We are a consumer brand adding a robot vacuum and mop to the bottom of our range, for small flats with mostly hard floors. It will be made for us under contract.

1. Volume is 100,000 a year. This is a cheap product, so cost comes before features.
2. It must pass under low furniture and between chair legs: at most 75 mm high, 310 mm across without bristles, and 1.3 kg dry.
3. It sweeps a path at least 250 mm wide and reaches dirt along skirting boards. Sealed suction is at least 800 Pa.
4. It holds 300 ml of dirt and 100 ml of water, together up to 0.25 kg. One filling of water lasts one charge.
5. It runs 1.2 hours per charge, drawing 9 W. It must take the lithium pack we already stock: 3.7 V, 3,000 mAh, 18.8 mm in diameter, 68 to 70.5 mm long, on a three-way lead. Owners change it with a screwdriver.
6. It charges from a 5 V, 1 A phone adapter through our USB lead with a 5.5 x 2.1 mm plug. A wrong adapter of up to 24 V must not harm it.
7. It drives at 0.15 m/s or more, crosses 5 mm door bars when vacuuming, and does not strand itself on uneven floors.
8. It turns away from furniture met anywhere along its front half, and stops at stairs. One button starts and pauses it. No map or docking station.
9. Dirt is emptied without tools and without turning the machine over. Any lid must stand 8 N at its free edge when open.
10. The maker will be a small-appliance contractor with plastics moulding, rubber pressing, sheet-metal work, turning, die cutting, welding, printing, painting and board assembly, and the usual suppliers of motors, cells, springs, magnets, fasteners, textiles and packaging.

**Design reasoning**

**What the brief fixes**

The pack holds 3.7 V x 3 Ah = 11.1 Wh. At 9 W that is 1.23 hours, so power decides most choices. Dry weight is about 1.13 kg, or 11 N. I take about 4 N on each driven wheel and the rest on a front caster; this is an estimate to be weighed. The load cases are a 5 mm door bar, a floor that falls away under a wheel, a bump at full speed, and 8 N on an open lid.

**Cleaning on 9 W**

1. *Suction slot and two side brushes, no roller.* The controller holds the fan to 4.3 W, or 1.16 A. With two wheels at 0.4 A each and two brushes at 0.15 A each that makes 2.26 A, or 8.4 W, and leaves 0.6 W for the electronics. A roller's motor would have to take its power from the fan.

2. *A wide mouth on a narrow throat.* The mouth is 76 x 8 mm, 4 mm off the floor. At an estimated 2.1 l/s, air enters under its front and sides at 0.0021 / (0.092 x 0.004) = 5.7 m/s. The throat is 40 x 8 mm and keeps 6.6 m/s. Carried up at full width, the air would slow to 3.5 m/s and drop grit. A soft blade behind the mouth gathers what passes.

3. *Brushes ahead of the wheels, one on each side.* Their axes are 148 mm apart and the tufts reach 66 mm, so the swept path is 2 x (74 + 66) = 280 mm. Each motor gives 0.6 mN m through three 12:38 stages, 31.8 to 1. At 80% that is 0.015 N m at 170 rpm, or 0.23 N at the tips.

4. *A 56 mm impeller directly on its motor.* At the rated 14,000 rpm the rim would run at 41 m/s; held to 4.3 W of its 5 W, the motor turns 5% slower and the rim runs at 39 m/s. Half of density x speed squared is 910 Pa.

**Fitting bin, fan and tank into 68 mm**

5. *Bin in the middle, lifted out from above.* A drawer behind the wheels could hold about 0.5 litre, but it would take the rear wall from the exhaust and push the fan between the wheels. The bin is 138 mm wide and its well clears the wheel drives by about 2 mm. Air rises through a flapped chimney, then passes a screen and a pleated filter to the fan behind. The two finger wells in the bin's cover lie side by side, 8 mm behind the flap, which leaves the air 40 x 8 mm, as in the throat. One behind the other, the front well would hang over the flap.

6. *A lid on two swan-neck arms.* They swing it clear to 100 degrees. Magnets 2 mm apart hold it shut. A loose lid would be simpler, but it gets mislaid.

7. *A flat water tank that floats.* It hangs under the rear on two hooks with 0.7 mm of play, so its own weight presses the cloth. A rigid tank would lift the wheels or miss the floor. Three felt wicks feed the cloth.

**Keeping the wheels on the floor**

8. *Worm, then spur gears: 32 x 36/12 = 96 to 1.* A spur train of 12:38 steps needs four stages for this ratio and would not hold the robot still. The price is efficiency: 1.3 mN m x 96 x 0.4 = 0.05 N m. At the 26 mm tyre radius that is 1.9 N per wheel. A full tank of about 2.4 N on a wet cloth drags by 2.4 x 0.4 = 1 N, both figures estimated. Speed is 6,700/96 = 70 rpm, or 0.19 m/s.

9. *Each wheel drive is a sprung arm.* Fixed wheels hang when caster and mop bridge a dip. The arm drops the wheel 8 mm. Its spring pulls 4.1 N at 38 mm from the pivot, with the axle 62 mm away: 2.5 N at the wheel, about 3 N with the arm's weight. Driving forward at rated torque adds 1.9 x 19/62 = 0.6 N. That is still under the 4 N the wheel carries, so on level floor the robot sits on its stops; near stall it may lift off them.

10. *Skids and ramps for door bars.* Skids beside the caster come down to 2.8 mm, just below the 3 mm brush hubs. Nozzle and blade strip have ramps too.

**Feeling furniture and stairs**

11. *A half-ring bumper with 4 mm of travel.* It swings two sprung levers, whose black paddles move about 4 mm through light beams on the main board. One lever tells a side hit, both a frontal one. Short-travel switches behind the bumper would demand much closer fits across a 270 mm moulding.

12. *Three infrared floor sensors*, one 27 mm ahead of the caster's contact and one at each side, 42 mm ahead of the axles. At 0.19 m/s that gives 0.14 s and 0.22 s.

**Power and wiring**

13. One main board lies over the battery and laps over the brush motors, whose cans are covered with film. A series diode and an over-voltage switch guard the charger. Every unit has its own plug lead. Only the wheel wires cross a moving joint, and a clip on each arm keeps the flexing off their solder. The cell sits in foam behind a door with two screws.

**Making 100,000 a year**

- Chassis, shell, lid, bumper, bin, tank and fan housing: injection-moulded ABS, mostly 1.2 to 2 mm thick, with draft on the deep walls. The chassis opens straight, without slides.
- Gear cases and idlers: moulded acetal, which is its own bearing. Output gears are PA6. At wheel stall the last teeth carry 0.15/0.0144 = 10 N over 4.6 mm.
- Lid arms: polycarbonate. Their pivot piece: glass-filled nylon.
- Worm: turned brass, so that bore and thread run true without a parting line on the flanks.
- Axles, caster stem and roller pin: cold-headed steel, zinc plated, from the fastener supplier.
- Tyres and blade: moulded TPE. Rubbing band: pressed EPDM.
- Gaskets, pads, flap, wicks and cloth: die-cut.
- Bought: motors, pack, switch, socket, connectors, filter, tufts, magnets, dowels and 46 tapping screws.

**Assembly and service**

1. Build the wheel drives, brush gearboxes, fan, caster and switch panel.
2. Fit floor sensors, blade and caster to the chassis.
3. Screw in the gearboxes and wheel drives, hook on the arm springs, then fit the fan.
4. Slide in the switch panel, fit the main board, plug in the leads, and add the bumper levers.
5. Lower the finished top and drive six screws from below.
6. Slide on the bumper, then fit brushes, battery, door and tank.

Bin, filter, tank and cloth come off by hand. Each brush takes one screw.

**Check against the brief**

- Height 75 mm: met, 68. Width 310 mm: met, 275 over the rubbing band.
- Mass 1.3 kg: met by estimate, 1.13.
- Swept path 250 mm: met, 280. The tufts pass the body's side by 2 mm, so they touch a skirting board.
- Suction 800 Pa: to be tested; about 910 estimated with the fan held to 4.3 W.
- Dirt 300 ml: met by volume, about 305 below the flap; dirt above it may hold the flap shut. The chimney's rim is therefore 52 mm up. At 40 mm only about 200 ml would lie below the flap, and 12 mm over 88 cm² of free floor add 106 ml. The flap's opening has to be tested, also with the bin full, when the air has only 3.5 mm of height left under the cover's ribs.
- Water 100 ml: met, about 130. Lasting one charge: to be tested; about 1.5 ml a minute is expected.
- Run of 1.2 hours at 9 W: to be tested. The motors take 8.4 W and the electronics up to 0.6 W more, which gives 11.1/9 = 1.23 hours on a new cell. With the fan at its rated 5 W the total would be 9.7 W, and even a new cell would miss it: 11.1/9.7 = 1.14 hours.
- Pack: met for size, 68 to 70.5 mm, but the shortest squeezes the foam at each end by only 0.2 mm. At 18.8 mm across, the cell also squeezes the foam under it by 0.8 mm. Two door screws free it. Its three-way lead is drawn with a JST XH plug, which the buyer has yet to confirm.
- Charging and the 24 V guard: to be tested.
- Speed 0.15 m/s: met at 3.7 V, 0.19 at rated load; to be tested on a nearly empty cell.
- Door bar of 5 mm: to be tested. Each wheel needs 4 N x 0.026 m x 0.59 = 0.061 N m, or 0.08 with the whole 0.25 kg of contents on the two wheels, above the rated 0.05 but below the 0.15 stall. With the tank on, the cloth drags on a bar, so mopping is for level floors.
- Uneven floors: 8 mm of wheel drop; to be tested.
- Furniture and stairs: to be tested. No sensor looks behind, so reversing must stay short.
- One button: met; a master switch in the side wall cuts the supply.
- Emptying: met; the lid swings up, the bin lifts out from above and its cover unsnaps, all by hand.
- Lid at 8 N: not met standing free; strength to be tested. Each arm sees 8 x 195 / 2 = 780 N mm, or about 50 N/mm² where its 8 mm wide neck is thinnest, 3.4 mm. Its stop lies 9.8 mm from the pivot, so the 3.4 mm peg takes 780/9.8 = 80 N, about 80 N/mm² at its root. The robot itself tips first, at about 6 N, so standing free it misses the 8 N. This stays open: the buyer has to say whether the body may be held; if not, the lid must be shorter or the weight lie further back.
- Cost: not costed; parts, tooling and assembly have to be priced at 100,000 a year before release.

design.py (build123d, millimetres) builds the pieces and their assembly, and ends with product, the parts list, where each made piece names the folder of its shop programs. Its other words: bodies: what moves as one, the first standing still; joins: how the copies of a body hold; joints: a tree, each at 0 in the pose drawn; stops: copies that meet at the end of a range; couples: gears, screws, belts and cables; followers: pushed along until they touch; rolls: how it runs on the floor; springs: their two ends; cables: drawn only; order: each copy with the way it comes from, and how far; show: about six seconds of the product at work; along: threaded on before the wire is fixed; limbs: a latch, tab or flap that bends as part of its piece; yearly: how many are made in a year; spec: the ratings, loads, sizes and flows of such a product; drives: what moves each axis; tools: tool points with their payload. Part 1 of 3:

FILE: design.py
"""Slim robot vacuum and mop. +Y is forward, +X the robot's right, and the floor is z = 0."""

import math

from build123d import *


SIDES = (-1, 1)  # left, right
CUT = Mode.SUBTRACT
WALL, THIN = 2, 1.5
DRAFT, RIB_DRAFT, WINDOW_DRAFT, SHUT_OFF = 1, 0.6, 3, 5  # the last two where steel shuts on steel
CORNER_R, THIN_CORNER_R, ROOT_R = WALL / 2, THIN / 2, 0.4  # inside corners between walls, and the roots of ribs

# Skin
HEIGHT = 68
UNDER_Z, FLOOR_Z, SEAM_Z, LEDGE_Z, DECK_Z = 11, 13, 16, 63, 66
FOOT_R, SHOULDER_R, RIDGE_R, RIDGE_FOOT_R = 135, 133, 124, 116
DECK_R, LEDGE_R, NOSE_R = 120.5, 128, 129
LID_R, LID_FRONT, LID_CORNER_R, LID_GAP = 113.4, 71.5, 14, 0.7
TONGUE_W, TONGUE_Y, TONGUE_R = 68, 56.5, 12.5
RECESS_Z = 63
FINGER_W, FINGER_Z, FINGER_CREST_Z, FINGER_ANGLE = 18, 61.8, 67.4, 30
GRILLE_W, GRILLE_H, GRILLE_Z = 119, 29, 41.5
SLOTS, SLOT_STEP, SLOT_W, SLOT_H, END_SLOT_H = 19, 2.6, 2.4, 25.5, 17  # the step is in degrees
BUTTON_AT, BUTTON_D, BUTTON_TOP, BUTTON_TRAVEL, BUTTON_PLAY = (0, 72), 18.6, 67.6, 0.3, 0.35
BUTTON_FLANGE = DECK_Z - WALL - BUTTON_PLAY  # the play keeps the deck from pressing the switch
LAMP_AT, LAMP_D = (12.5, 67), 3.4
BUMPER_Y, BUMPER_END, BUMPER_Z, BUMPER_TRAVEL, FLANGE_Z = 2, 6, 9, 4, 64.8
BAND_Z, BAND_H, BAND_PROUD, BAND_END = 19, 14, 3.4, 15

# Tapping screws 2.3 x 8 and 2.9 x 9.5 in pilots of 0.8 d
PILOT, CLEAR, BOSS_D, PILOT_DEPTH = 1.85, 2.6, 5.2, 8.5
BIG_PILOT, BIG_CLEAR, BIG_BOSS_D = 2.3, 3.2, 6.4
TOWERS = [(s * x, y) for x, y in ((27, 110), (92, -56), (55, -92)) for s in SIDES]
TOWER_Z = 48
BAFFLE_X, BAFFLE_Z = 63, 19
LEAD_X, LEAD_POSTS_Y = 71.6, (42, 14, -34)  # the leads of fan and switch panel lie beside the bin well

# Lid hinge and catch
HINGE_X, HINGE_Y, HINGE_Z, HINGE_W, HINGE_PEG, LID_OPEN = 40, 82, 61, 8, 3.4, 100
NECK_R, NECK_T, HINGE_FOOT, NECK_SEAT, FOOT_SEAT, FOOT_T = 11.3, 3.6, 22, 63.3, 58, 3
LID_SCREW_Y = HINGE_Y - HINGE_FOOT + 3.4
LID_SCREWS = [(s * HINGE_X, LID_SCREW_Y) for s in SIDES]
HOLDER_SCREWS, HOLDER_SEAT = [(s * 29, HINGE_Y) for s in SIDES], 56.8
MAGNETS, MAGNET_D, MAGNET_H, MAGNET_GAP = [(s * 30, -102) for s in SIDES], 6, 2, 2  # at this gap a finger lifts the lid with about 3 N
MAGNET_SEAT = DECK_Z - WALL - 2 * MAGNET_H - MAGNET_GAP

# Bumper guides and levers
RETAINERS, RETAINER_D, RETAINER_Z, TAB_TOP = [(s * 40, 115) for s in SIDES], 8, BUMPER_Z - 0.15, UNDER_Z - 0.2
BUMPER_ROCK, END_TAB, LEDGE_PAD_R, LEDGE_PAD_ANGLE = 1.5, (130, 12.5), 126.3, 8
LEVER_Z, LEVER_POST_D, LEVER_FOOT, LEVER_ANGLE, LEVER_NOSE_R, PADDLE_ARM = 53, 5, 48, 110, 3, 28
SPRING_ARM, SPRING_D, SPRING_WIRE, SPRING_COILS, SPRING_FITTED, SPRING_FREE = 28.5, 5, 0.35, 10, 12, 16
LEVER_X, LEVER_Y, LEVER_W, LEVER_STOP_ARM = 78, 80, 5, 14

# Wheel modules; their own X is forward, Y up and Z outward from the joint of the case
AXLE_Y, WHEEL_D, TYRE_W, RIM_D, SPOKES, LUGS = -10, 52, 14, 45, 10, 24
CASE_X, TYRE_Z = 87, 15  # the track is 204
WORM_MODULE, WORM_D, WORM_TEETH, WORM_LENGTH, WORM_NECK, WORM_NECK_D, WORM_ROOT_W = 0.6, 7.2, 32, 11, 3.5, 5.4, 0.5
FINAL_MODULE, PINION_TEETH, AXLE_TEETH, SHIFT = 0.8, 12, 36, 0.3
WORM_WHEEL_Z, AXLE_GEAR_Z = (-7.2, -1.6, 1.6), (-6.9, -2.3)  # faces of the teeth
WORM_WHEEL_POCKET, AXLE_GEAR_POCKET = 1.4, 1.3
WORM_PITCH = math.pi * WORM_MODULE
IDLER_X = FINAL_MODULE * (PINION_TEETH + AXLE_TEETH) / 2
MOTOR_Y = (WORM_MODULE * WORM_TEETH + WORM_D) / 2
WORM_START = IDLER_X - WORM_LENGTH / 2
MOTOR_D, MOTOR_L, MOTOR_X, SHAFT_D, MOTOR_BOSS_D = 24, 27, 31, 2, 6.2
SHAFT_FLAT, PRESS, TIGHT_PRESS = 0.7, 0.02, 0.06  # from the axis to the flat of a motor shaft; interference of a seat, and of one that holds by grip alone
CAP_X, CAP_R, ENCODER_X, ENCODER_D, ENCODER_TAB, POD_END = 60, 6.5, 68.2, 25, (14, 6.2), 71.5
CASE_IN, CASE_OUT = 8.3, 5  # depth of the gear room in each half
CASE_SCREWS = [(-14.7, 14.2), (45, MOTOR_Y + 16.5), (45, MOTOR_Y - 16.5)]
AXLE_D, AXLE_FROM, AXLE_L = 4, -12, 31
AXLE_KNURLS = [(5, 12), (24, 30)]  # under the gear and under the hub
# Each module is a trailing arm: the robot rides on its upper stop, and a spring lets the wheel down 8 mm with 3 to 2.4 N
PIVOT, PIVOT_D, PIVOT_L, LUG_D, ARM_DROP, TAIL_X = (62, -7), 3, 24, 7.2, 7.4, -24  # the drop is in degrees
EYE_X, EYE_T, BRACKET_SCREW_Y = 10, 3, 8
PIVOT_Y, PIVOT_Z = AXLE_Y + PIVOT[0], WHEEL_D / 2 + PIVOT[1]
RIDE_STOP, RIDE_Z = (CASE_X + 4.5, AXLE_Y + 7), WHEEL_D / 2 + MOTOR_Y + 7.17
HOOK_X, HOOK_T, ARM_SPRING_Z, ANCHOR_Y, ANCHOR_D = 36, 2.4, 57.3, -43, 3
ARM_SPRING_D, ARM_SPRING_WIRE, ARM_SPRING_COILS, ARM_SPRING_FREE, ARM_SPRING_TENSION = 5.6, 0.6, 72, 52.6, 1.4  # the free length is inside its loops; the last is its initial tension, in N
WIRE_Z, WIRE_SLOT, WIRE_CLIP_IN, WIRE_CLIP_T = 56, 0.8, 6.5, 2  # a fork on each arm grips its five wires
ARM_SPRING_X, ARM_SPRING_FITTED = CASE_X - HOOK_T / 2, AXLE_Y + HOOK_X - ANCHOR_Y - ANCHOR_D / 2 - 0.1

# Side brushes
BRUSH_X, BRUSH_Y, BRUSH_R, TUFTS, BRUSH_PHASE = 74, 88, 66.5, 6, {-1: 12, 1: 6}
HUB_D, HUB_Z, HUB_TOP, TUFT_D, TUFT_ROOT, TUFT_DEPTH, TUFT_Z, TUFT_DROOP, TUFT_W, TUFT_T = 30, 3, 9.6, 3, 9, 6.5, 7.3, 13, 9, 1.2
TUFT_RUN_OUT = 0.3  # of the drill in the pocket behind each tuft
TUFT_KNEE = 48  # from this radius on, the bristles lie bent on the floor; free, their tips hang 6 mm below it
# Brush gearboxes, three stages of 12 to 38
BRUSH_MODULE, BRUSH_TEETH, BRUSH_ROOM_R, TAG_ANGLE = 0.5, 38, 10.5, 320
TRAIN_ANGLES = (145, 194, 308)  # from the output gear to the lower idler, on to the upper one, and on to the motor
BRUSH_STEP = BRUSH_MODULE * (PINION_TEETH + BRUSH_TEETH) / 2
IDLER_Z, IDLER_POCKET, BRUSH_GEAR_W, PIN_BORE = (3.7, 6.2), 0.9, 3.3, 2.15
GEAR_Z, GEAR_RISE, BRUSH_CASE_TOP, POST_AF, POST_Z = 14.9, 3, 26.5, 5, 6.6
BRUSH_EARS = [(-38, 10), (17, -12)]
FLAT_MOTOR_D, FLAT_MOTOR_L, MOTOR_SCREW_R = 24.4, 12.3, 8

# Caster
CASTER_AT, CASTER_TRAIL, ROLLER_D, ROLLER_W, ROLLER_WEB, ROLLER_PIN_SEAT, CASTER_ROOF, CASTER_TOP = (0, 98.5), 4, 16, 8, 1.6, 1.94, 22, 31
STEM_D, STEM_Z, STEM_L, STEM_HEAD_D, STEM_HEAD_H, CLIP_D, CLIP_GROOVE = 4, 18.2, 15.5, 6.6, 1.2, 3.2, 0.7
CLIP_Z = CASTER_TOP + 0.15 - STEM_Z
SKID_X, SKID_Y, SKID_Z = 15.5, (85, 95, 111, 126), 4  # where the skids beside it come down, run level and rise again; the last is the height of the nozzle's
CASTER_SKID_Z = HUB_Z - 0.2  # they lift the brush hubs over a sill's edge too
ROLLER_PIN_D, ROLLER_PIN_L, STEM_KNURL, ROLLER_PIN_KNURL = 2, 13, (0.4, 3.6), (0.2, 2.2)

# Air path: nozzle, bin, filter, plenum, fan
PORT_W, PORT_L, INLET_Y, OUTLET_Y = 80, 12, 26, -40
MOUTH_W, THROAT_W, THROAT_L, NOZZLE_WALL, NOZZLE_RAMP = 76, 40, 8, 1.8, 12  # the fan's 2.1 l/s make 5.7 m/s under the mouth's rim, and 6.6 m/s in the throat
GASKET_T, GASKET_BORDER, INLET_BORDER, GASKET_FITTED, INLET_SEAT = 3, 4, 6.5, 2, 13.9
LIP_SCREWS, LIP_T, BLADE_T, WING_TIP = [(x, 10.5) for x in (-36, 0, 36)], 1.2, 1.7, (46, 24)
FLAP_T, FLAP_OPEN, FLAP_PEG_D, FLAP_HEAD_D, FLAP_PEGS = 0.5, 35, 3, 4.6, [(s * 12, INLET_Y + 11) for s in SIDES]
STRIP_Z = UNDER_Z - LIP_T + 0.15  # the strip squeezes the lip
BIN_W, BIN_L, BIN_R, BIN_TOP, BIN_STEP_Y, CHIMNEY_TOP, WELL_Z, CATCH_Z = 138, 102, 6, 61.5, -22, 52, 23, 50.5  # 300 ml of dirt lie below the chimney's top
DETENT_Y, DETENT_Z, DETENT_ROOT, DETENT_W, DETENT_DEPTH, DETENT_PRELOAD = (INLET_Y + OUTLET_Y) / 2, 25.4, 44, 12, 1.1, 0.4
FILTER_Y, FILTER_T, FILTER_W, FILTER_H, PLEATS, SCREEN_T, SEAL_BORDER = -30, 8, 133, 36, 28, 1.4, 4.5
FILTER_SEAT, SCREEN_Y = FILTER_Y - GASKET_FITTED, FILTER_Y + FILTER_T + SCREEN_T
KEY_X, KEY_L, KEY_H = 40, 3, 4
FAN_AT, PLENUM_Z, EYE_D, IMPELLER_D, BLADES, SCROLL_ROOF = (0, -93), 20, 30, 56, 11, 31
FAN_SCREWS = [(-38, 12), (-25, -28), (45, -12), (35.5, 25)]
FAN_FLOOR, FAN_SHAFT_L = PLENUM_Z + THIN, 9
FAN_MOUTH_R, FAN_MOUTH_ANGLE = 33.6, 8
BIN_Z, BIN_REAR_Z = INLET_SEAT + GASKET_FITTED, FAN_FLOOR + GASKET_FITTED

# Water tank of 130 ml and cloth
TANK_R, TANK_Z, TANK_FLOAT, TANK_WALL, TANK_SIDE = 129.5, 1.5, 0.7, 1.2, 108
TANK_NOSE, TANK_SHOULDER, RAMP_H, RAMP_ANGLE = 3.5, -37.5, 6, 30
RAMP_HEEL = TANK_NOSE - RAMP_H / math.tan(math.radians(RAMP_ANGLE))
TANK_TOP = UNDER_Z - TANK_FLOAT  # it floats up and down, so that its own weight presses the cloth
TANK_HOOK_Y, TANK_CATCH_Z, BARB, BARB_ANGLE = -53, 28, 1.5, 55
TANK_PEGS, TANK_PEG_D, EAR_W, EAR_Z = [(s * 78, -76) for s in SIDES], 5, 20, 6.2
DIRECTOR_H, WELD_LAND = 0.4, TANK_TOP - TANK_WALL - 0.16  # the director's melt fills the joint above the land
BARB_ROOT = TANK_CATCH_Z + TANK_FLOAT - 0.1
BARB_Z = BARB_ROOT + BARB / math.tan(math.radians(BARB_ANGLE))
FILLER_AT, FILLER_D, PLUG_SEAT, VENT_AT = (0, -108), 10, 9, (0, -12)
CLOTH_T, CLOTH_BEND_R, TAPE_L, TAPE_W, TAPE_T = TANK_Z, 2, 66, 10, 1  # the hooks lie in recesses, and the cloth's own back is the loop side
TAPES = [(s * x, y) for x, y in ((68, -45.5), (36, -100)) for s in SIDES]
WICKS, WICK_D, WICK_T, WICK_Z = [(x, -56) for x in (-60, 0, 60)], 5, 2, CLOTH_T - 0.2

# Electrics
BOARD_T, BOARD_Z, BOARD_HALF, BOARD_REAR, BOARD_FRONT, BOARD_CORNER = 1.6, 43, 56, 57, 103, 12
BOARD_TOP = BOARD_Z + BOARD_T
BOARD_SCREWS = [(s * x, y) for x, y in ((34.5, 63), (24, 96)) for s in SIDES]
BEAMS = [(s * (LEVER_X - PADDLE_ARM), LEVER_Y) for s in SIDES]
SWITCH_H = 9.5
CELL_Y, CELL_D, CELL_L, BAY_Y, BAY_W, BAY_L, BAY_ROOF = 66.3, 18.8, 69, 69.3, 74, 26, 33.5
CELL_PAD_T, END_PAD_D = 3, 14  # foam under the cell and at its ends takes up packs of 68 to 70.5
CELL_Z = BAY_ROOF - CELL_D / 2
COUPLING_AT = (12, 79.1, 19.6)  # where the pack plugs into its lead
DOOR_SCREWS = [(s * 44, 63) for s in SIDES]
DROPS = [((-117, 32), 75), ((0, 121.2), 0), ((117, 32), 105)]  # place and turn of each drop sensor
HOOD_Z, WINDOW_W, WINDOW_L, DROP_SCREW_X, DROP_LEAD_X = 18.3, 14.4, 9.4, 11.5, -11
SEPTUM_W, SEPTUM_TOP = 1.2, HOOD_Z + 1.2 - 7 - 0.15  # a black rib from the underside up to the barrier of the TCRT5000, which is 7 high
LEAD_PITCH, ENCODER_LEAD_X = 2.5, 7
SENSOR_PADS = {"supply": 1, "signal": 0, "ground": -1}  # on a drop or encoder board, in pitches from the middle
SENSOR_WAYS = {-1: ("supply", "signal", "ground"), 1: ("ground", "signal", "supply")}  # in the plugs of each side, from rear to front
PANEL_ANGLE, PANEL_R, PANEL_Z, PANEL_W, PANEL_H, ROCKER_X, JACK_X = -45, 127, 26.6, 44, 21, -8, 13
PH, XH = 2, 2.5  # pitches of the JST plugs
SOCKETS = {  # ways, pitch, middle, turn
    "left wheel": (5, PH, (-52, 65), 90),
    "right wheel": (5, PH, (52, 65), -90),
    "left drop": (3, PH, (-45.5, 65), 90),
    "front drop": (3, PH, (0, 99), 0),
    "right drop": (3, PH, (45.5, 65), -90),
    "left brush": (2, PH, (-40.5, 96.5), 90),
    "right brush": (2, PH, (40.5, 96.5), -90),
    "fan": (2, XH, (-26, 62.3), 90),
    "battery": (3, XH, (-16, 78.5), 0),  # under the board, over a window in the battery bay
    "panel": (4, XH, (22.5, 64.5), 0),
}


def polar(r, angle, about=(0, 0)):
    return about[0] + r * math.cos(math.radians(angle)), about[1] + r * math.sin(math.radians(angle))


def wall_r(z):
    """Outside radius of the leaning wall at a height."""
    return FOOT_R - (FOOT_R - SHOULDER_R) * (z - SEAM_Z) / (DECK_Z - SEAM_Z)


def handed(points, side):
    return [(side * x, y) for x, y in points]


def shifted(points, by):
    return [(x + by[0], y + by[1]) for x, y in points]


BRUSH_IDLERS = [polar(BRUSH_STEP, TRAIN_ANGLES[0])]
BRUSH_IDLERS.append(polar(BRUSH_STEP, TRAIN_ANGLES[1], BRUSH_IDLERS[0]))
BRUSH_MOTOR = polar(BRUSH_STEP, TRAIN_ANGLES[2], BRUSH_IDLERS[1])
BRUSH_MOTOR_SCREWS = [polar(s * MOTOR_SCREW_R, TAG_ANGLE + 90, BRUSH_MOTOR) for s in SIDES]
LEVER_POST = (LEVER_X - BRUSH_X, LEVER_Y - BRUSH_Y)  # on the gearbox
SPRING_SEAT = polar(2.5, LEVER_ANGLE + 90, polar(SPRING_ARM, LEVER_ANGLE))


# ---------------------------------------------------------------- sketches and features


def rect(w, h, r=0, at=(0, 0), turn=0):
    with BuildSketch() as sketch, Locations(at):
        RectangleRounded(w, h, r, rotation=turn) if r else Rectangle(w, h, rotation=turn)
    return sketch.sketch


def disc(d, at=(0, 0)):
    with BuildSketch() as sketch, Locations(at):
        Circle(d / 2)
    return sketch.sketch


def poly(*corners):
    """A polygon; a corner (x, y, r) is rounded."""
    points = [c[:2] for c in corners]
    if sum(a[0] * b[1] - a[1] * b[0] for a, b in zip(points, points[1:] + points[:1])) < 0:
        points.reverse()
    with BuildSketch() as sketch:
        Polygon(*points, align=None)
        for x, y, r in (c for c in corners if len(c) == 3):
            fillet(sketch.vertices().sort_by_distance((x, y, 0))[0], r)
    return sketch.sketch


def link(a, ra, b, rb):
    """Two circles and the tangents between them."""
    way = math.degrees(math.atan2(b[1] - a[1], b[0] - a[0]))
    spread = math.degrees(math.acos((ra - rb) / math.dist(a, b)))
    return poly(polar(ra, way + spread, a), polar(ra, way - spread, a), polar(rb, way - spread, b), polar(rb, way + spread, b)) + disc(2 * ra, a) + disc(2 * rb, b)


def rounded(outline, radius, near):
    """The outline with the corners nearest to these points rounded."""
    with BuildSketch() as sketch:
        add(outline)
        fillet([sketch.vertices().sort_by_distance((*p, 0))[0] for p in near], radius)
    return sketch.sketch


def grown(outline, by, kind=Kind.INTERSECTION):
    with BuildSketch() as sketch:
        add(outline)
        offset(amount=by, kind=kind)
    return sketch.sketch


def prism(outline, z0, z1, draft=DRAFT, r=0):
    """The outline at z0, drawn to z1 and narrowing on the way by the draft; r rounds its edge at z1."""
    with BuildPart() as body:
        for face in outline.faces():
            extrude(face if face.normal_at().Z > 0 else -face, amount=abs(z1 - z0), taper=draft)
        if r:
            fillet(body.faces().sort_by(Axis.Z)[-1].edges(), r)
    return Pos(0, 0, z0) * (body.part if z1 > z0 else body.part.mirror(Plane.XY))


def turned(*profile):
    """A solid of revolution about Z, from (radius, z) corners."""
    with BuildPart() as body:
        revolve(Plane.XZ * poly(*profile), Axis.Z)
    return body.part


def along_x(profile, x0, x1):
    """A (y, z) profile drawn along X."""
    return Plane.YZ * prism(profile, x0, x1, 0)


def place(solid, at=((0, 0),), mode=Mode.ADD):
    """Adds copies of a solid to the piece that is being built, or cuts them from it."""
    add([(p if isinstance(p, Location) else Pos(*p)) * solid for p in at], mode=mode)


def pad(outline, z0, z1, draft=DRAFT, at=((0, 0),), r=0):
    place(prism(outline, z0, z1, draft, r), at)


def pocket(outline, z0, z1, draft=DRAFT, at=((0, 0),), r=0):
    place(prism(outline, z0, z1, draft, r), at, CUT)


def blend(piece, z, r, where=lambda point: True):
    """Rounds the inside corners where walls stand on, or hang from, the level faces at this height."""
    faces, corners = piece.faces(), []
    for floor in (f for f in faces.filter_by(Plane.XY) if abs(f.center().Z - z) < 0.001):
        up = floor.normal_at().Z
        roots = {edge for wall in faces if (wall.center().Z - z) * up > 0.001 for edge in wall.edges() if abs(wall.normal_at(edge.center()).Z) < 0.7} & set(floor.edges())
        corners += [edge for edge in floor.edges() if edge in roots and where(edge.center())]
    fillet(corners, r)


def footed(outline, z0, z1, draft=DRAFT, at=((0, 0),), r=ROOT_R):
    """A rib, wall or pad that flares into the face it stands on."""
    sunk = z0 - math.copysign(1, z1 - z0)
    with BuildPart() as rib:
        pad(rect(400, 400), z0, sunk, 0)
        pad(outline, z0, z1, draft)
        blend(rib, z0, r)
        pocket(rect(500, 500), z0, sunk, 0)
    place(rib.part, at)


def boss(d, z0, z1, at=((0, 0),), draft=DRAFT):
    """A round boss that rises from z0 and is d across at its tip."""
    place(turned((0, z0), (d / 2 + abs(z1 - z0) * math.tan(math.radians(draft)), z0), (d / 2, z1), (0, z1)), at)


def hole(d, z0, z1, at=((0, 0),), draft=0, lead=0):
    """A hole with its mouth, and its lead-in, at z0."""
    mouth = [(d / 2 + lead, z0), (d / 2, z0 + math.copysign(lead, z1 - z0))] if lead else [(d / 2, z0)]
    place(turned((0, z0), *mouth, (d / 2 - abs(z1 - z0) * math.tan(math.radians(draft)), z1), (0, z1)), at, CUT)


def screw_boss(z0, z1, at):
    """A boss for a 2.3 tapping screw; a tall one is cored from the underside."""
    tall = z1 - z0 > 14
    boss(BOSS_D + 0.4 * tall, z0, z1, at)
    hole(PILOT, z1, z1 - (PILOT_DEPTH if tall else min(z1 - z0 + 0.5, 11)), at, lead=0.3)
    if tall:
        hole(4, UNDER_Z, z1 - PILOT_DEPTH - THIN, at, DRAFT)


def gear_outline(module, teeth, shift=0):
    """Involute teeth of 20 degrees with moulding backlash, one of them on +X."""
    pressure, pitch = math.radians(20), module * teeth / 2
    base, root, tip = pitch * math.cos(pressure), pitch + module * (shift - 1.25), pitch + module * (shift + 1)
    thick = module * (math.pi / 2 + 2 * shift * math.tan(pressure) - 0.12)
    involute = lambda a: math.tan(a) - a
    half = lambda r: math.degrees(thick / 2 / pitch + involute(pressure) - involute(math.acos(min(base / r, 1))))
    start = max(base, root) if base > root + 0.1 else root
    flank = (start, (start + tip) / 2, tip)
    edges = []
    for k in range(teeth):
        a, step = 360 * k / teeth, 360 / teeth
        rise, fall = ([polar(r, a + s * half(r)) for r in flank] for s in SIDES)
        edges += [Edge.make_three_point_arc(*rise), Edge.make_line(rise[2], fall[2]), Edge.make_three_point_arc(*fall[::-1])]
        gap = [fall[0], *([polar(root, a + half(start)), polar(root, a + step - half(start))] if start > root else []), polar(start, a + step - half(start))]
        edges += [Edge.make_line(p, q) for p, q in zip(gap, gap[1:])]
    return Sketch([Face(Wire(edges))])


def meshed(turn, teeth, way, other_teeth):
    """The turn of a gear that lies in the direction way from one that stands at turn."""
    return way + 180 + 180 / other_teeth - (turn - way) * teeth / other_teeth


def lid_outline():
    outline = (disc(2 * LID_R) & rect(300, 300, at=(0, LID_FRONT - 150))) - rect(TONGUE_W, 60, TONGUE_R, (0, TONGUE_Y + 30))
    outline = rounded(outline, LID_CORNER_R, [(s * 88, LID_FRONT) for s in SIDES])
    return rounded(outline, 1.2, [(s * TONGUE_W / 2, LID_FRONT) for s in SIDES])


def rim_profile():
    """Shoulder and ridge, which shell and bumper share."""
    return (SHOULDER_R, DECK_Z, 1.5), (RIDGE_R, HEIGHT)


def bin_outline(by=0):
    return rect(BIN_W + 2 * by, BIN_L + 2 * by, BIN_R + by)


def bin_half_width(z):
    """Inside the bin, at a height."""
    return BIN_W / 2 - THIN - (BIN_TOP - z) * math.tan(math.radians(DRAFT))


def detent(width, depth, room=0):
    """A nose that holds the bin down or, with room, its groove: a 25 degree lead-in over a 45 degree ramp."""
    tip = polar(-room, -45, (bin_half_width(DETENT_Z) + THIN - depth, DETENT_Z))
    brow = (tip[0], tip[1] + 0.5 + room)
    return Plane.XZ * prism(poly(tip, polar(3, -45, tip), polar(5.2, 90 - 25, brow), brow), -width / 2, width / 2, 0)


def both_sides(y):
    return [Pos(0, y) * Rot(0, 0, turn) for turn in (0, 180)]


def door_outline(by=0):
    body = rect(BAY_W + 4 + 2 * by, BAY_L + 4 + 2 * by, 2 + by, (0, BAY_Y))
    return body + rect(2 * DOOR_SCREWS[1][0] + 9 + 2 * by, 9 + 2 * by, 4 + by, (0, DOOR_SCREWS[1][1]))


def plenum_outline(by=0):
    half, front = PORT_W / 2 + 1 + by, OUTLET_Y + PORT_L / 2 + 1 + by
    return poly((-half, front, 2 + by), (half, front, 2 + by), (half, -52 - by / 4, 9 + by), (13 + by * 0.6, -112 - by, 14 + by), (-13 - by * 0.6, -112 - by, 14 + by), (-half, -52 - by / 4, 9 + by))


def scroll_outline(by=0, mouth=-40):
    """A spiral of two arcs about the fan's axis, opening clockwise into a duct at the rear."""
    small, large, front = 33.25, 40, 35.5
    quarter = disc(2 * (large + by), (0, front - large)) & rect(50, 50, at=(25, front - large + 25))
    return disc(2 * (small + by), (0, front - small)) + quarter + poly((14 - by, mouth), (large + by, mouth), (large + by, front - large), (14 - by, front - large))


def tank_outline(by=0):
    half, front, shoulder = CASE_X - 13 + by, TANK_NOSE + by, TANK_SHOULDER + by
    side = TANK_SIDE + by
    steps = [(half, front, 6 + by), (half, shoulder, 4 - by), (side, shoulder, 4 + by), (side, -140)]
    outline = poly(*steps, *[(-c[0], *c[1:]) for c in steps[::-1]]) & disc(2 * (TANK_R + by))
    return rounded(outline, 8 + by, [(s * side, -68) for s in SIDES])


def throat(by=0):
    return rect(THROAT_W + 2 * by, THROAT_L + 2 * by, 3 + by, (0, INLET_Y))


def mouth(by=0):
    return rect(MOUTH_W + 2 * by, THROAT_L + 2 * by, 3 + by, (0, INLET_Y))


def skid(profile, thick=1.6):
    """A rib along Y that hangs from its top edge with a rounded root, from (y, z) corners."""
    heights = [c[1] for c in profile]
    with BuildPart() as rib:
        footed(rect(thick, 300), max(heights), min(heights) - 1, RIB_DRAFT)
        place(along_x(poly(*profile), -thick, thick), mode=Mode.INTERSECT)
    return rib.part


def panel_place():
    """The switch panel's own frame: X along the wall, Y up, Z outward."""
    return Plane((*polar(PANEL_R, PANEL_ANGLE), PANEL_Z), (*polar(1, PANEL_ANGLE + 90), 0), (*polar(1, PANEL_ANGLE), 0)).location


def bracket(side):
    """The frame of a wheel bracket, with X outward."""
    return Pos(side * CASE_X, PIVOT_Y) * Rot(0, 0, 90 - 90 * side)


def bracket_screws():
    return [bracket(side) * Pos(EYE_X, s * BRACKET_SCREW_Y) for side in SIDES for s in SIDES]


def drop_places():
    return [Pos(*at) * Rot(0, 0, turn) for at, turn in DROPS]


# ---------------------------------------------------------------- body


def open_front():
    """The front half of the shell is open for the bumper."""
    return along_x(poly((-0.6, 4), (0, LEDGE_Z - WALL), (200, LEDGE_Z - WALL), (200, 4)), -200, 200)


def grille_relief():
    """The wall is thinner at the grille."""
    return turned((100, 0), (wall_r(0) - 1.4, 0), (wall_r(58) - 1.4, 58), (wall_r(60) - 2.4, 60), (100, 60))


def panel_notch():
    half, high = PANEL_W / 2 + 0.25, PANEL_H / 2 + 0.25
    return panel_place() * prism(poly((-half - 0.4, -high - 1), (half + 0.4, -high - 1), (half, high, 2), (-half, high, 2)), 0, 12, 0)


def baffle(side):
    """A rib from just behind the bin well to a strip of the rear wall, with rounded roots."""
    x, roof = side * BAFFLE_X, RECESS_Z - WALL
    outline = rect(WALL - 0.1, 64, at=(x, -92))
    on_wall = lambda p: abs(math.hypot(p.X, p.Y) + WALL - wall_r(p.Z)) < 0.05 and abs(p.X - x) < WALL and BAFFLE_Z + 1 < p.Z < HEIGHT - 1
    with BuildPart() as rib:
        pad(rect(8, 30, at=(x, -115)), BAFFLE_Z, HEIGHT, 0)
        place(turned((0, 0), (wall_r(0) - WALL, 0), (wall_r(70) - WALL, 70), (0, 70)), mode=CUT)
        pad(outline, roof, HEIGHT, 0)
        pad(outline, roof, BAFFLE_Z, RIB_DRAFT)
        fillet(rib.edges().filter_by(lambda edge: on_wall(edge.center())), ROOT_R)
        footed(outline & rect(200, 36, at=(0, -78)), roof, roof - 3, RIB_DRAFT)
    return rib.part


def tongue_slots():
    """A tapered slot frees each edge of the two tongues."""
    slot = prism(rect(6.6, 3.4), WELL_Z - 0.5, DETENT_ROOT, WINDOW_DRAFT)
    return [p * Pos(BIN_W / 2 + 1, s * (DETENT_W / 2 + 1)) * slot for p in both_sides(DETENT_Y) for s in SIDES]


def finger_ramp(by=0):
    """A flat ramp rises from under the lid's edge and runs out through the ridge; by gives the wall under it."""
    floor, crest, front = FINGER_Z - by, FINGER_CREST_Z - by, -LID_R + 6.2 + by
    foot = -LID_R + 0.6 - by * math.tan(math.radians(FINGER_ANGLE / 2))
    top = foot - (crest - floor) / math.tan(math.radians(FINGER_ANGLE))
    end = -RIDGE_R - 6 + by
    return along_x(poly((front + 0.3, 70), (front, floor), (foot, floor, 1 + by), (top, crest, 4 - by), (end, crest), (end, 70)), -20, 20)


def make_top_shell():
    roof = RECESS_Z - WALL
    ledge = LEDGE_Z - WALL
    recess = grown(lid_outline(), LID_GAP)
    front = poly((-150, 0), (-133, 0), (-118, 3.2), (118, 3.2), (133, 0), (150, 0), (150, 150), (-150, 150))
    inside = turned((0, SEAM_Z), (FOOT_R - 1, SEAM_Z), (SHOULDER_R - 1, DECK_Z - 1), (RIDGE_R, HEIGHT - 1), (RIDGE_FOOT_R, DECK_Z - 1), (RIDGE_FOOT_R - 0.5, RECESS_Z - 1), (0, RECESS_Z - 1))
    with BuildPart() as shell:
        shoulder, ridge = rim_profile()
        place(turned((0, SEAM_Z), (FOOT_R, SEAM_Z), shoulder, (*ridge, 3), (RIDGE_FOOT_R, DECK_Z), (0, DECK_Z)))
        place(turned((0, 0), (wall_r(0) - WALL, 0), (wall_r(ledge) - WALL, ledge), (DECK_R - WALL, ledge), (DECK_R - WALL, DECK_Z - WALL, CORNER_R), (0, DECK_Z - WALL)), mode=CUT)
        under_rim = turned((RIDGE_FOOT_R + 1.3, 50), (wall_r(50) - WALL, 50), (wall_r(64.4) - WALL, 64.4, CORNER_R), (RIDGE_R, HEIGHT - WALL), (RIDGE_FOOT_R + 1.3, DECK_Z - WALL))
        place(under_rim - prism(Pos(0, -WALL) * front, 40, 70, 0), mode=CUT)
        place(grille_relief() & prism(rect(GRILLE_W - 9, 60, at=(0, -125)), 10, 62), mode=CUT)
        # The bumper's flange rides over a ledge
        place(open_front(), mode=CUT)
        place(along_x(poly((0, HEIGHT), (22, DECK_Z), (150, DECK_Z), (150, 70), (0, 70)), -150, 150), mode=CUT)
        pocket(rounded(front - disc(2 * DECK_R - 0.3), 4, [(s * DECK_R, 2.5) for s in SIDES]), HEIGHT, LEDGE_Z, 2, r=CORNER_R)
        pocket(Pos(0, 0.3) * front - disc(2 * LEDGE_R), LEDGE_Z, ledge, 0)
        boss(2.2, LEDGE_Z, FLANGE_Z - 0.2, [polar(LEDGE_PAD_R, a) for a in (LEDGE_PAD_ANGLE, 180 - LEDGE_PAD_ANGLE)])  # pads carry its ends
        # Lid recess, finger notch and magnet cups
        pad(grown(lid_outline(), LID_GAP + WALL), DECK_Z - WALL, roof, 0, r=CORNER_R)
        blend(shell, DECK_Z - WALL, CORNER_R, lambda p: math.hypot(p.X, p.Y) < RIDGE_FOOT_R + 1)
        place(finger_ramp(WALL) & prism(rect(FINGER_W + 2 * WALL, 40, at=(0, -LID_R)), HEIGHT, 59) & inside)
        boss(MAGNET_D + 5.5, roof, MAGNET_SEAT - 1.9, MAGNETS)
        pocket(recess, DECK_Z, RECESS_Z, 0, r=LID_GAP)
        place(finger_ramp() & prism(rect(FINGER_W + 0.6, 40, at=(0, -LID_R)), 70, 60, 3), mode=CUT)
        hole(MAGNET_D + 3.4, RECESS_Z, MAGNET_SEAT + MAGNET_H, MAGNETS)
        hole(MAGNET_D + 0.1, RECESS_Z, MAGNET_SEAT, MAGNETS)
        for side in SIDES:  # each hinge arm's window is flush with the wall of the recess
            pocket(rect(HINGE_W + 4, 14.8, at=(side * HINGE_X, LID_FRONT + LID_GAP - 7.4)) & recess, DECK_Z, roof, 0)
        # Bin well with a bay for each strap, and two sprung tongues that hold the bin on its gaskets
        catches = [(s * BIN_W / 2, 0) for s in SIDES]
        footed(bin_outline(2.1), roof, WELL_Z, r=CORNER_R)
        pad(rect(11.2, 20, 2), roof, CATCH_Z - 5, at=catches)
        pocket(bin_outline(0.5), RECESS_Z, WELL_Z - 1)
        pocket(rect(8, 16.8, 1), RECESS_Z, CATCH_Z - 3.5, at=catches)
        add(tongue_slots(), mode=CUT)
        place(detent(DETENT_W - 3, DETENT_DEPTH + DETENT_PRELOAD), both_sides(DETENT_Y))  # drawn free, into the bin by its preload
        # The upper stops of the wheel arms
        pad(rect(1.6, 7) + rect(5, 1.6), roof, RIDE_Z, RIB_DRAFT, [(s * RIDE_STOP[0], RIDE_STOP[1]) for s in SIDES])
        # Baffles keep the exhaust behind the well
        for side in SIDES:
            place(baffle(side) & inside)
        # Screw bosses
        for top, points in ((DECK_Z - WALL, TOWERS[:2]), (roof, TOWERS[2:])):
            boss(BIG_BOSS_D, top, TOWER_Z, points)
            hole(BIG_PILOT, TOWER_Z, top, points, lead=0.4)
        boss(BOSS_D, DECK_Z - WALL, HOLDER_SEAT, HOLDER_SCREWS)
        hole(PILOT, HOLDER_SEAT, DECK_Z - WALL, HOLDER_SCREWS, lead=0.3)
        hole(BUTTON_D + 0.6, DECK_Z, DECK_Z - WALL, [BUTTON_AT], lead=0.3)
        hole(LAMP_D, DECK_Z, DECK_Z - WALL, [LAMP_AT], lead=0.3)
        # Exhaust grille: a groove round a row of upright slots
        rear = Plane((0, 0, GRILLE_Z), (1, 0, 0), (0, -1, 0))
        outline = rect(GRILLE_W + 1, GRILLE_H + 1, GRILLE_H / 2 + 0.4) - rect(GRILLE_W - 1, GRILLE_H - 1, GRILLE_H / 2 - 0.6)
        place((rear * prism(outline, 100, 140, 0)) - turned((0, 20), (wall_r(20) - 0.6, 20), (wall_r(60) - 0.6, 60), (0, 60)), mode=CUT)
        slots = []
        for k in range(SLOTS):
            x, y = polar(wall_r(GRILLE_Z), 90 + (k - SLOTS // 2) * SLOT_STEP)
            slots.append(rear * prism(rect(SLOT_W, END_SLOT_H if k in (0, SLOTS - 1) else SLOT_H, 0.8, (x, 0)), y + 3, y - 4, 0))
        add(slots, mode=CUT)
        place(panel_notch(), mode=CUT)
    return shell.part


def make_lid():
    under = DECK_Z - WALL
    with BuildPart() as lid:
        pad(lid_outline(), under, DECK_Z, 0)
        place(along_x(poly((LID_FRONT - 0.9, under), (LID_FRONT, under), (LID_FRONT, under + 0.9)), -LID_R, LID_R), mode=CUT)
        # A thicker panel with a boss and two cheeks for each hinge arm, magnet rings and resting pads
        pad(lid_outline() & rect(150, 50, 8, (0, LID_FRONT - 26.2)), under, NECK_SEAT, 0)
        boss(BOSS_D, NECK_SEAT, FOOT_SEAT, LID_SCREWS)
        hole(PILOT, FOOT_SEAT, under - 0.2, LID_SCREWS, lead=0.3)
        pad(rect(1.4, 7), NECK_SEAT, NECK_SEAT - 2, 5, [(x + s * (HINGE_W / 2 + 0.75), y + 3.2) for x, y in LID_SCREWS for s in SIDES])
        boss(MAGNET_D + 2.4, under, under - MAGNET_H, MAGNETS)
        hole(MAGNET_D + 0.1, under - MAGNET_H, under, MAGNETS)
        pad(disc(6) - disc(4), under, RECESS_Z, 0, [polar(LID_R - 7, a) for a in (20, 160, 225, 315)])
        pad(disc(6) - disc(4), under, BIN_TOP + THIN + 0.1, 0, [(s * 45, y) for s in SIDES for y in (INLET_Y, OUTLET_Y)])
    return lid.part


def foot_hole():
    """The screw hole in a hinge arm's foot."""
    return Pos(LID_SCREW_Y - HINGE_Y, FOOT_SEAT - HINGE_Z + 0.5) * Rot(90, 0, 0) * prism(disc(CLEAR), 0, 30, 0)


def make_lid_hinge():
    """A swan neck about its pivot, drawn with the lid shut."""
    stop = RECESS_Z - WALL - HINGE_Z
    lid, seat = NECK_SEAT - HINGE_Z, FOOT_SEAT - HINGE_Z
    outer = NECK_R + NECK_T
    low = outer - 0.6  # the neck runs straight at the bottom, to clear the parts on the main board
    root = polar(NECK_T - stop, LID_OPEN - 90)
    elbow = polar(low - 0.5, LID_OPEN + 180, root)
    hollow = disc(2 * NECK_R) & Rot(0, 0, LID_OPEN) * rect(30, 20, at=(16.1 - NECK_R, stop + 10))
    neck = (disc(2 * outer) & poly((-8, lid), (-20, lid), (-20, -low), (0, -low), elbow, root, (0, 0))) - hollow
    foot = poly((-HINGE_FOOT, seat), (-NECK_R - 1.5, seat), (-NECK_R - 0.5, seat - FOOT_T), (-HINGE_FOOT, seat - FOOT_T))
    with BuildPart() as hinge:
        for side in SIDES:
            pad(neck + foot + disc(HINGE_PEG + 2.3), 0, side * HINGE_W / 2, RIB_DRAFT)
        hole(HINGE_PEG + 0.25, HINGE_W / 2, -HINGE_W / 2)
        place(foot_hole(), mode=CUT)
    return hinge.part


def button_cross(by=0):
    return rect(5.5 + by, 1.4 + by, at=BUTTON_AT) + rect(1.4 + by, 5.5 + by, at=BUTTON_AT)


def make_button_holder():
    """Guides the button, traps the light pipe and carries the lid's two pivots."""
    low, high = HINGE_Z - WALL / 2, HINGE_Z + WALL / 2
    reach = HINGE_X - HINGE_W / 2 - 0.25
    root, tip = HOLDER_SCREWS[1][0], reach + HINGE_W - 1
    peg = turned((0, root), (HINGE_PEG / 2, root), (HINGE_PEG / 2, tip - 0.4), (HINGE_PEG / 2 - 0.4, tip), (0, tip))
    with BuildPart() as holder:
        pad(rect(2 * reach, 11, 1, (0, HINGE_Y)) + disc(23, BUTTON_AT) + link(BUTTON_AT, 5, LAMP_AT, 3.6), low, high, 0)
        place(peg, [Pos(0, HINGE_Y, HINGE_Z) * Rot(0, s * 90, 0) for s in SIDES])
        boss(BOSS_D + 3.2, low, HOLDER_SEAT - THIN, HOLDER_SCREWS)
        hole(BOSS_D + 0.5, high + 1, HOLDER_SEAT, HOLDER_SCREWS, DRAFT)
        hole(CLEAR, HOLDER_SEAT, HOLDER_SEAT - THIN, HOLDER_SCREWS)
        hole(3.3, high, low, [LAMP_AT])
        pocket(button_cross(0.5), high, low, 0)
    return holder.part


def make_button():
    r, under = BUTTON_D / 2, BUTTON_FLANGE
    sign = (disc(10.6) - disc(8.6) - rect(3.6, 6, at=(0, 4))) + rect(1, 6, 0.4, (0, 3.4))
    with BuildPart() as button:
        place(turned((0, BUTTON_TOP), (r - 0.1, BUTTON_TOP, 1.2), (r, under), (r + 1.2, under), (r + 1.2, under - 1), (r - 1.4, under - 1), (r - 1.5, DECK_Z), (0, DECK_Z)), [BUTTON_AT])
        pad(button_cross(0.1), DECK_Z, BOARD_TOP + SWITCH_H, RIB_DRAFT)
        pocket(sign, BUTTON_TOP, BUTTON_TOP - 0.3, 0, [BUTTON_AT])  # the power sign is moulded as a recess
    return button.part


def make_light_pipe():
    under, collar = DECK_Z - WALL, HINGE_Z + WALL / 2
    with BuildPart() as pipe:
        boss(LAMP_D - 0.2, under, DECK_Z - 0.3)
        boss(4.4, collar, under, draft=0)
        boss(2.7, collar, BOARD_TOP + 2, draft=RIB_DRAFT)
    return pipe.part


def bumper_end():
    """All that lies ahead of the bumper's two ends, in the bumper's own frame."""
    end = BUMPER_END - BUMPER_Y
    return along_x(poly((end + 0.7, 0), (end, FLANGE_Z), (end + 0.1, 72), (200, 72), (200, 0)), -200, 200)


def make_bumper():
    end = BUMPER_END - BUMPER_Y
    with BuildPart() as bumper:
        shoulder, ridge = rim_profile()
        place(turned((wall_r(BUMPER_Z), BUMPER_Z), shoulder, (*ridge, 0.6), (RIDGE_R - 0.15, FLANGE_Z), (wall_r(FLANGE_Z) - WALL, FLANGE_Z, CORNER_R), (wall_r(BUMPER_Z) - WALL, BUMPER_Z)))
        place(bumper_end(), mode=Mode.INTERSECT)
        place(prism(poly((-132, 0), (132, 0), (132, end), (122, end + 2.6), (-122, end + 2.6), (-132, end)), 70, FLANGE_Z, 0), mode=CUT)
        # Two slotted tabs in front and a plain one at each end slide under the chassis
        room = turned((0, 0), (FOOT_R - 1, 0), (FOOT_R - 1, 20), (0, 20))
        for x, y in shifted(RETAINERS, (0, -BUMPER_Y)):
            tab = rect(RETAINER_D + 7, 40, 6, (x, y + 12)) - rect(RETAINER_D + 1, RETAINER_D + BUMPER_TRAVEL, RETAINER_D / 2 - 0.01, (x, y + BUMPER_TRAVEL / 2))
            place(prism(tab, BUMPER_Z, TAB_TOP, 0) & room)
        for side in SIDES:
            place(prism(rect(16, 11, 2, *handed([END_TAB], side)), BUMPER_Z, TAB_TOP, 0) & room)
    return bumper.part


def make_rubbing_band():
    low, high = BAND_Z - BAND_H / 2, BAND_Z + BAND_H / 2
    with BuildPart() as band:
        place(turned((wall_r(low), low), (wall_r(low) + BAND_PROUD, low + 1.5, 2.5), (wall_r(high) + BAND_PROUD, high - 1.5, 2.5), (wall_r(high), high)))
        place(along_x(rect(200, BAND_H + 0.4, BAND_H / 2, (BAND_END - BUMPER_Y + 100, BAND_Z)), -150, 150), mode=Mode.INTERSECT)
    return band.part


def make_bumper_retainer():
    """A flanged bush through the tab's slot."""
    r, flange, seat = RETAINER_D / 2, RETAINER_Z, FLOOR_Z - THIN
    with BuildPart() as bush:
        place(turned((2.5, flange - 1.3), (r + 2.5, flange - 1.3), (r + 2.5, flange), (r, flange), (r, FLOOR_Z - 1.2), (r - 0.4, FLOOR_Z), (CLEAR / 2, FLOOR_Z), (CLEAR / 2, seat), (2.4, seat)))
    return bush.part

def make_chassis():
    """Only its rim shows."""
    rear = rect(300, 150, at=(0, -75))
    lip_r = FOOT_R - WALL - 0.3
    wheel_z = WHEEL_D / 2
    with BuildPart() as chassis:
        pad((disc(2 * FOOT_R) & rear) + disc(2 * NOSE_R), SEAM_Z, UNDER_Z, 3)
        pocket((disc(2 * lip_r - 2.6) & Pos(0, -WALL) * rear) + disc(2 * NOSE_R - 3.6), SEAM_Z, FLOOR_Z, 2, r=CORNER_R)
        # The lip locates the shell's wall, and breaks off at the switch panel
        lip = Plane.XZ * poly((lip_r - 1.3, SEAM_Z), (lip_r, SEAM_Z), (lip_r - 0.2, SEAM_Z + 2), (lip_r - 0.4, SEAM_Z + 2.5), (lip_r - 1.24, SEAM_Z + 2.5))
        for start, end in ((182, 360 + PANEL_ANGLE - 11), (360 + PANEL_ANGLE + 11, 358)):
            revolve(Rot(0, 0, start) * lip, Axis.Z, end - start)
        guides = Pos(*polar(PANEL_R - 0.9, PANEL_ANGLE)) * Rot(0, 0, PANEL_ANGLE + 90)
        pad(poly((0, -2.6), (4, -2.6), (4, 2.6), (0, 2.6), (0, 1.05), (2.2, 1.05), (2.2, -1.05), (0, -1.05)), FLOOR_Z, 21, RIB_DRAFT, [guides * Rot(0, 0, a) * Pos(PANEL_W / 2 + 1, 0) for a in (0, 180)])
        pad(rect(1.6, 7), FLOOR_Z, BAFFLE_Z - 0.3, RIB_DRAFT, [guides * Pos(s * (PANEL_W / 2 + 4.2), 5.5) for s in SIDES])
        # Ribs under the bin well and the baffles, and the plenum that leads to the fan
        footed(bin_outline(1.6), FLOOR_Z, WELL_Z - 0.2, r=THIN_CORNER_R)
        pocket(bin_outline(0), WELL_Z, FLOOR_Z, r=THIN_CORNER_R)
        pocket(rect(PORT_W + 17, 20, at=(0, -BIN_L / 2)), WELL_Z, FLOOR_Z)
        footed(plenum_outline(1.6), FLOOR_Z, PLENUM_Z, r=THIN_CORNER_R)
        pocket(plenum_outline(), PLENUM_Z, FLOOR_Z, r=THIN_CORNER_R)
        footed(rect(1.4, 61.5, at=(0, -82.6)), FLOOR_Z, BAFFLE_Z - 0.3, at=[(s * BAFFLE_X, 0) for s in SIDES])
        boss(2.2, FLOOR_Z, 21.5, [(s * (LEAD_X + 2.05), y) for s in SIDES for y in LEAD_POSTS_Y])  # posts keep the leads against the ribs
        screw_boss(FLOOR_Z, PLENUM_Z, shifted(FAN_SCREWS, FAN_AT))
        # Suction nozzle: a wide mouth leads to the throat under the gasket seat; three ramps lift it over sills
        pad(rect(2 * LIP_SCREWS[2][0] + 10, 32, 3, (0, INLET_Y - 4)), FLOOR_Z, INLET_SEAT, 0)
        footed(mouth(NOZZLE_WALL), UNDER_Z, SKID_Z)
        brow = INLET_Y + THROAT_L / 2 + NOZZLE_WALL
        place(skid([(brow - 1, UNDER_Z), (brow - 1, SKID_Z), (brow, SKID_Z), (brow + NOZZLE_RAMP, UNDER_Z)]), [(k * MOUTH_W / 3, 0) for k in (-1, 0, 1)])
        pocket(mouth(0.1), SKID_Z, UNDER_Z, RIB_DRAFT, r=CORNER_R)
        pocket(throat(0.02), SKID_Z, INLET_SEAT, 0)
        hole(CLEAR, INLET_SEAT, UNDER_Z, LIP_SCREWS)
        # Battery bay, open below, with the rebate for its door
        rebate = UNDER_Z + THIN
        pad(door_outline(WALL), FLOOR_Z, rebate + WALL, 0)
        pad(rect(BAY_W + 3.6, BAY_L + 3.6, 3.8, (0, BAY_Y)), rebate, BAY_ROOF + WALL, r=CORNER_R)
        blend(chassis, rebate + WALL, ROOT_R, lambda p: p.Y > BAY_Y - BAY_L / 2)
        pad(rect(9, 3, at=(0, BAY_Y + BAY_L / 2 + 2.7)), FLOOR_Z, CASTER_ROOF + WALL)
        boss(BOSS_D, rebate, rebate + 8.7, DOOR_SCREWS)
        pocket(door_outline(0.2), UNDER_Z, rebate, 0)
        pocket(rect(BAY_W, BAY_L, 2, (0, BAY_Y)), rebate, BAY_ROOF, r=CORNER_R)
        front = BAY_Y + BAY_L / 2 + 0.5
        for x, back, low in ((-30, CELL_Y + CELL_D / 2 + 0.3, CELL_Z - 3), (COUPLING_AT[0] + 2, CELL_Y + CELL_D / 2 + 0.3, COUPLING_AT[2] + socket_size(3, XH)[0] / 2)):
            pad(rect(1.5, front - back, at=(x, (front + back) / 2)), BAY_ROOF, low, RIB_DRAFT)  # keep the cell in line, and its coupling down on the pad
        hole(PILOT, rebate, rebate + 7.3, DOOR_SCREWS, lead=0.3)
        pocket(rect(20, 11, 1, (0, -2.2)), BAY_ROOF, BAY_ROOF + WALL, 0, [SOCKETS["battery"][2]])
        # Posts of the main board, and a prop under its switch
        screw_boss(BAY_ROOF + WALL, BOARD_Z, BOARD_SCREWS[:2])
        screw_boss(FLOOR_Z, BOARD_Z, BOARD_SCREWS[2:])
        boss(2.4, BAY_ROOF + WALL, BOARD_Z, [BUTTON_AT])
        # Caster well and the bearing of its stem
        footed(disc(29.4), FLOOR_Z, CASTER_ROOF + WALL, at=[CASTER_AT], r=THIN_CORNER_R)
        boss(STEM_D + 3.6, CASTER_ROOF, CASTER_TOP, [CASTER_AT])
        pocket(disc(26), UNDER_Z, CASTER_ROOF, at=[CASTER_AT], r=CORNER_R)
        hole(STEM_D + 0.32, CASTER_ROOF, CASTER_TOP, [CASTER_AT], RIB_DRAFT, 0.3)
        place(skid(list(zip(SKID_Y, (UNDER_Z, CASTER_SKID_Z, CASTER_SKID_Z, UNDER_Z)))), [(s * SKID_X, 0) for s in SIDES])  # lift the roller onto a threshold
        # Openings for the tyres, with collars, and for the gear cases
        for side in SIDES:
            tyre = (side * (CASE_X + TYRE_Z), AXLE_Y - 0.3)
            footed(rect(TYRE_W + 5, WHEEL_D + 6, 3, (tyre[0] + side * 0.6, tyre[1])), FLOOR_Z, 19, r=THIN_CORNER_R)
            pocket(rect(6, 70, at=(side * (CASE_X + 7), AXLE_Y)), 20, FLOOR_Z)
            pocket(rect(TYRE_W + 3, WHEEL_D + 3, 1.5, tyre), 19, UNDER_Z)
            pocket(rect(19, 51, 1, (side * (CASE_X - 1.3), AXLE_Y + 6)), FLOOR_Z, UNDER_Z, 0)
        # Each wheel bracket stands between two ribs, which also shut in its pin
        pad(rect(1.5, 8), FLOOR_Z, PIVOT_Z + 2, at=[bracket(side) * Pos(s * (PIVOT_L / 2 + 0.9), 0) for side in SIDES for s in SIDES])
        hole(CLEAR, FLOOR_Z, UNDER_Z, bracket_screws())
        # Anchors of the arm springs: the loop lies on the rib, and the shell's roof keeps it on the peg
        anchors = [(s * ARM_SPRING_X, ANCHOR_Y) for s in SIDES]
        boss(ANCHOR_D, FLOOR_Z, RECESS_Z - WALL - 0.3, anchors, RIB_DRAFT)
        pad(rect(2.2, 7.5, at=(0, -3.75)), FLOOR_Z, ARM_SPRING_Z - ARM_SPRING_WIRE / 2, RIB_DRAFT, anchors)
        # Brush gearbox seats
        hole(10.3, FLOOR_Z, UNDER_Z, [(s * BRUSH_X, BRUSH_Y) for s in SIDES], lead=0.3)
        screw_boss(FLOOR_Z, BRUSH_CASE_TOP - THIN, [p for s in SIDES for p in handed(shifted(BRUSH_EARS, (BRUSH_X, BRUSH_Y)), s)])
        # Hoods of the drop sensors
        footed(rect(WINDOW_W + 3.2, WINDOW_L + 3.2, 2.5), FLOOR_Z, HOOD_Z, at=drop_places())
        pad(rect(4, 4.4, at=(DROP_SCREW_X - 2, 0)), FLOOR_Z, HOOD_Z, at=drop_places())
        screw_boss(FLOOR_Z, HOOD_Z + 1.2, [p * Pos(DROP_SCREW_X, 0) for p in drop_places()])
        pocket(rect(WINDOW_W + 0.3, WINDOW_L + 0.3, 1.6), HOOD_Z, UNDER_Z, at=drop_places())
        pad(rect(SEPTUM_W, WINDOW_L + 2), UNDER_Z, SEPTUM_TOP, at=drop_places())
        # Sockets of the bumper retainers
        boss(RETAINER_D + 3.4, FLOOR_Z, FLOOR_Z + THIN, RETAINERS)
        boss(BOSS_D, FLOOR_Z, FLOOR_Z + 8.7, RETAINERS)
        hole(RETAINER_D + 0.2, UNDER_Z, FLOOR_Z, RETAINERS)
        hole(PILOT, FLOOR_Z, FLOOR_Z + 7.3, RETAINERS, lead=0.3)
        # Collars that the tank's hooks catch on, and holes for its pegs
        hooks = [(s * (TANK_SIDE - 1.75), TANK_HOOK_Y) for s in SIDES]
        footed(rect(7.4, 14.4, 1.5), FLOOR_Z, TANK_CATCH_Z, at=hooks, r=THIN_CORNER_R)
        pocket(rect(4.4, 11.4), UNDER_Z, TANK_CATCH_Z, at=hooks)
        hole(TANK_PEG_D + 0.4, UNDER_Z, FLOOR_Z, TANK_PEGS, lead=0.5)
        # Towers for the six screws that hold the shell
        boss(BIG_BOSS_D + 2.8, FLOOR_Z, TOWER_Z + WALL, TOWERS)
        hole(7.4, UNDER_Z, TOWER_Z - WALL, TOWERS, DRAFT)
        hole(BIG_BOSS_D + 0.4, TOWER_Z + WALL, TOWER_Z, TOWERS, lead=0.3)
        hole(BIG_CLEAR, TOWER_Z, TOWER_Z - WALL, TOWERS)
    return chassis.part


def make_battery_door():
    with BuildPart() as door:
        pad(door_outline(), UNDER_Z, UNDER_Z + THIN, 0)
        hole(CLEAR, UNDER_Z, UNDER_Z + THIN, DOOR_SCREWS)
    return door.part


def make_cell_pad():
    """Foam on the door presses the cell and its coupling against the bay's roof and rib."""
    with BuildPart() as cushion:
        pad(rect(50, BAY_L - 2, 2), 0, CELL_PAD_T, 0)
    return cushion.part


def make_end_pad():
    with BuildPart() as cushion:
        boss(END_PAD_D, 0, CELL_PAD_T, draft=0)
    return cushion.part


def make_switch_panel():
    skin = panel_place().inverse() * turned((0, 10), (wall_r(10), 10), (wall_r(45), 45), (0, 45))
    with BuildPart() as panel:
        pad(rect(PANEL_W, PANEL_H, 2), 0, 9)
        pocket(rect(PANEL_W - 2.8, PANEL_H - 2.8, 1), 9, 0)
        place(skin, mode=Mode.INTERSECT)
        pad(rect(PANEL_W + 6, 2 * (PANEL_Z - FLOOR_Z), 1), 0, -1.8, 0)
        pocket(rect(19.2, 12.9, at=(ROCKER_X, 0)), 0, -1.8, 0)  # KCD1 rocker cut-out
        hole(8.2, 0, -1.8, [(JACK_X, 0)])  # M8 panel socket
    return panel.part


# ---------------------------------------------------------------- side brushes


def tuft_place(k):
    """From the root of a tuft in the hub, along its own Z."""
    return Rot(0, 0, 360 * k / TUFTS) * Pos(TUFT_ROOT, 0, TUFT_Z) * Rot(0, 90 + TUFT_DROOP, 0)


def make_brush_hub(drilled=True):
    """Each tuft's hole is drilled through into a cored pocket, whose inner wall stops the bristles."""
    r, web = HUB_D / 2, POST_Z - 1.3
    with BuildPart() as hub:
        place(turned((0, HUB_Z), (r - 0.2, HUB_Z, 0.8), (r, HUB_TOP), (0, HUB_TOP)))
        bay = rounded((disc(HUB_D - 3) - disc(10)) & poly((5, 0), polar(20, 30, (5, 0)), polar(20, -30, (5, 0))), 0.6, [(5, 0)])
        pocket(bay, HUB_TOP, HUB_Z + 2, at=[Rot(0, 0, 360 * (k + 0.5) / TUFTS) for k in range(TUFTS)])
        pocket(rect(1.8, TUFT_D + 0.4, 0.5, (TUFT_ROOT - 0.7, 0)), HUB_TOP, HUB_Z + 2, at=[Rot(0, 0, 360 * k / TUFTS) for k in range(TUFTS)])
        pocket(rect(POST_AF + 0.1, POST_AF + 0.1, 1), HUB_TOP, POST_Z, 0)
        hole(5, HUB_Z, web)
        hole(CLEAR, web, POST_Z)
        if drilled:
            hole(TUFT_D, -TUFT_RUN_OUT, TUFT_DEPTH + 1, [tuft_place(k) for k in range(TUFTS)])
    return hub.part


def make_tuft():
    """Nylon bristles, bundled at the root and fanning out flat toward the tip; straight when free, and drawn as the floor bends them."""
    neck, tip = 7, BRUSH_R - 0.3
    strands = lambda w, t: poly(*[(t / 2 * f * math.cos(k * math.pi / 16), w / 2 * f * math.sin(k * math.pi / 16)) for k in range(32) for f in [1 - 0.2 * (k % 2)]])
    fanned = lambda r, at_tip: TUFT_D + (at_tip - TUFT_D) * (r - TUFT_ROOT - neck) / (tip - TUFT_ROOT - neck)
    bend = [((TUFT_ROOT + TUFT_KNEE) / 2 + 2, 1.4, TUFT_DROOP * 0.6), (TUFT_KNEE, 0, 0), (tip, 0, 0)]  # radius, gap to the floor, droop
    with BuildPart() as tuft:
        boss(TUFT_D + 0.09, 0.2, neck, draft=0)
        sections = [tuft_place(0).inverse() * Pos(r, 0, gap + fanned(r, TUFT_T) / 2) * Rot(0, 90 + droop, 0) * strands(fanned(r, TUFT_W), fanned(r, TUFT_T)) for r, gap, droop in bend]
        loft([Pos(0, 0, neck) * strands(TUFT_D - 0.05, TUFT_D - 0.05), *sections], ruled=True)
    return tuft.part
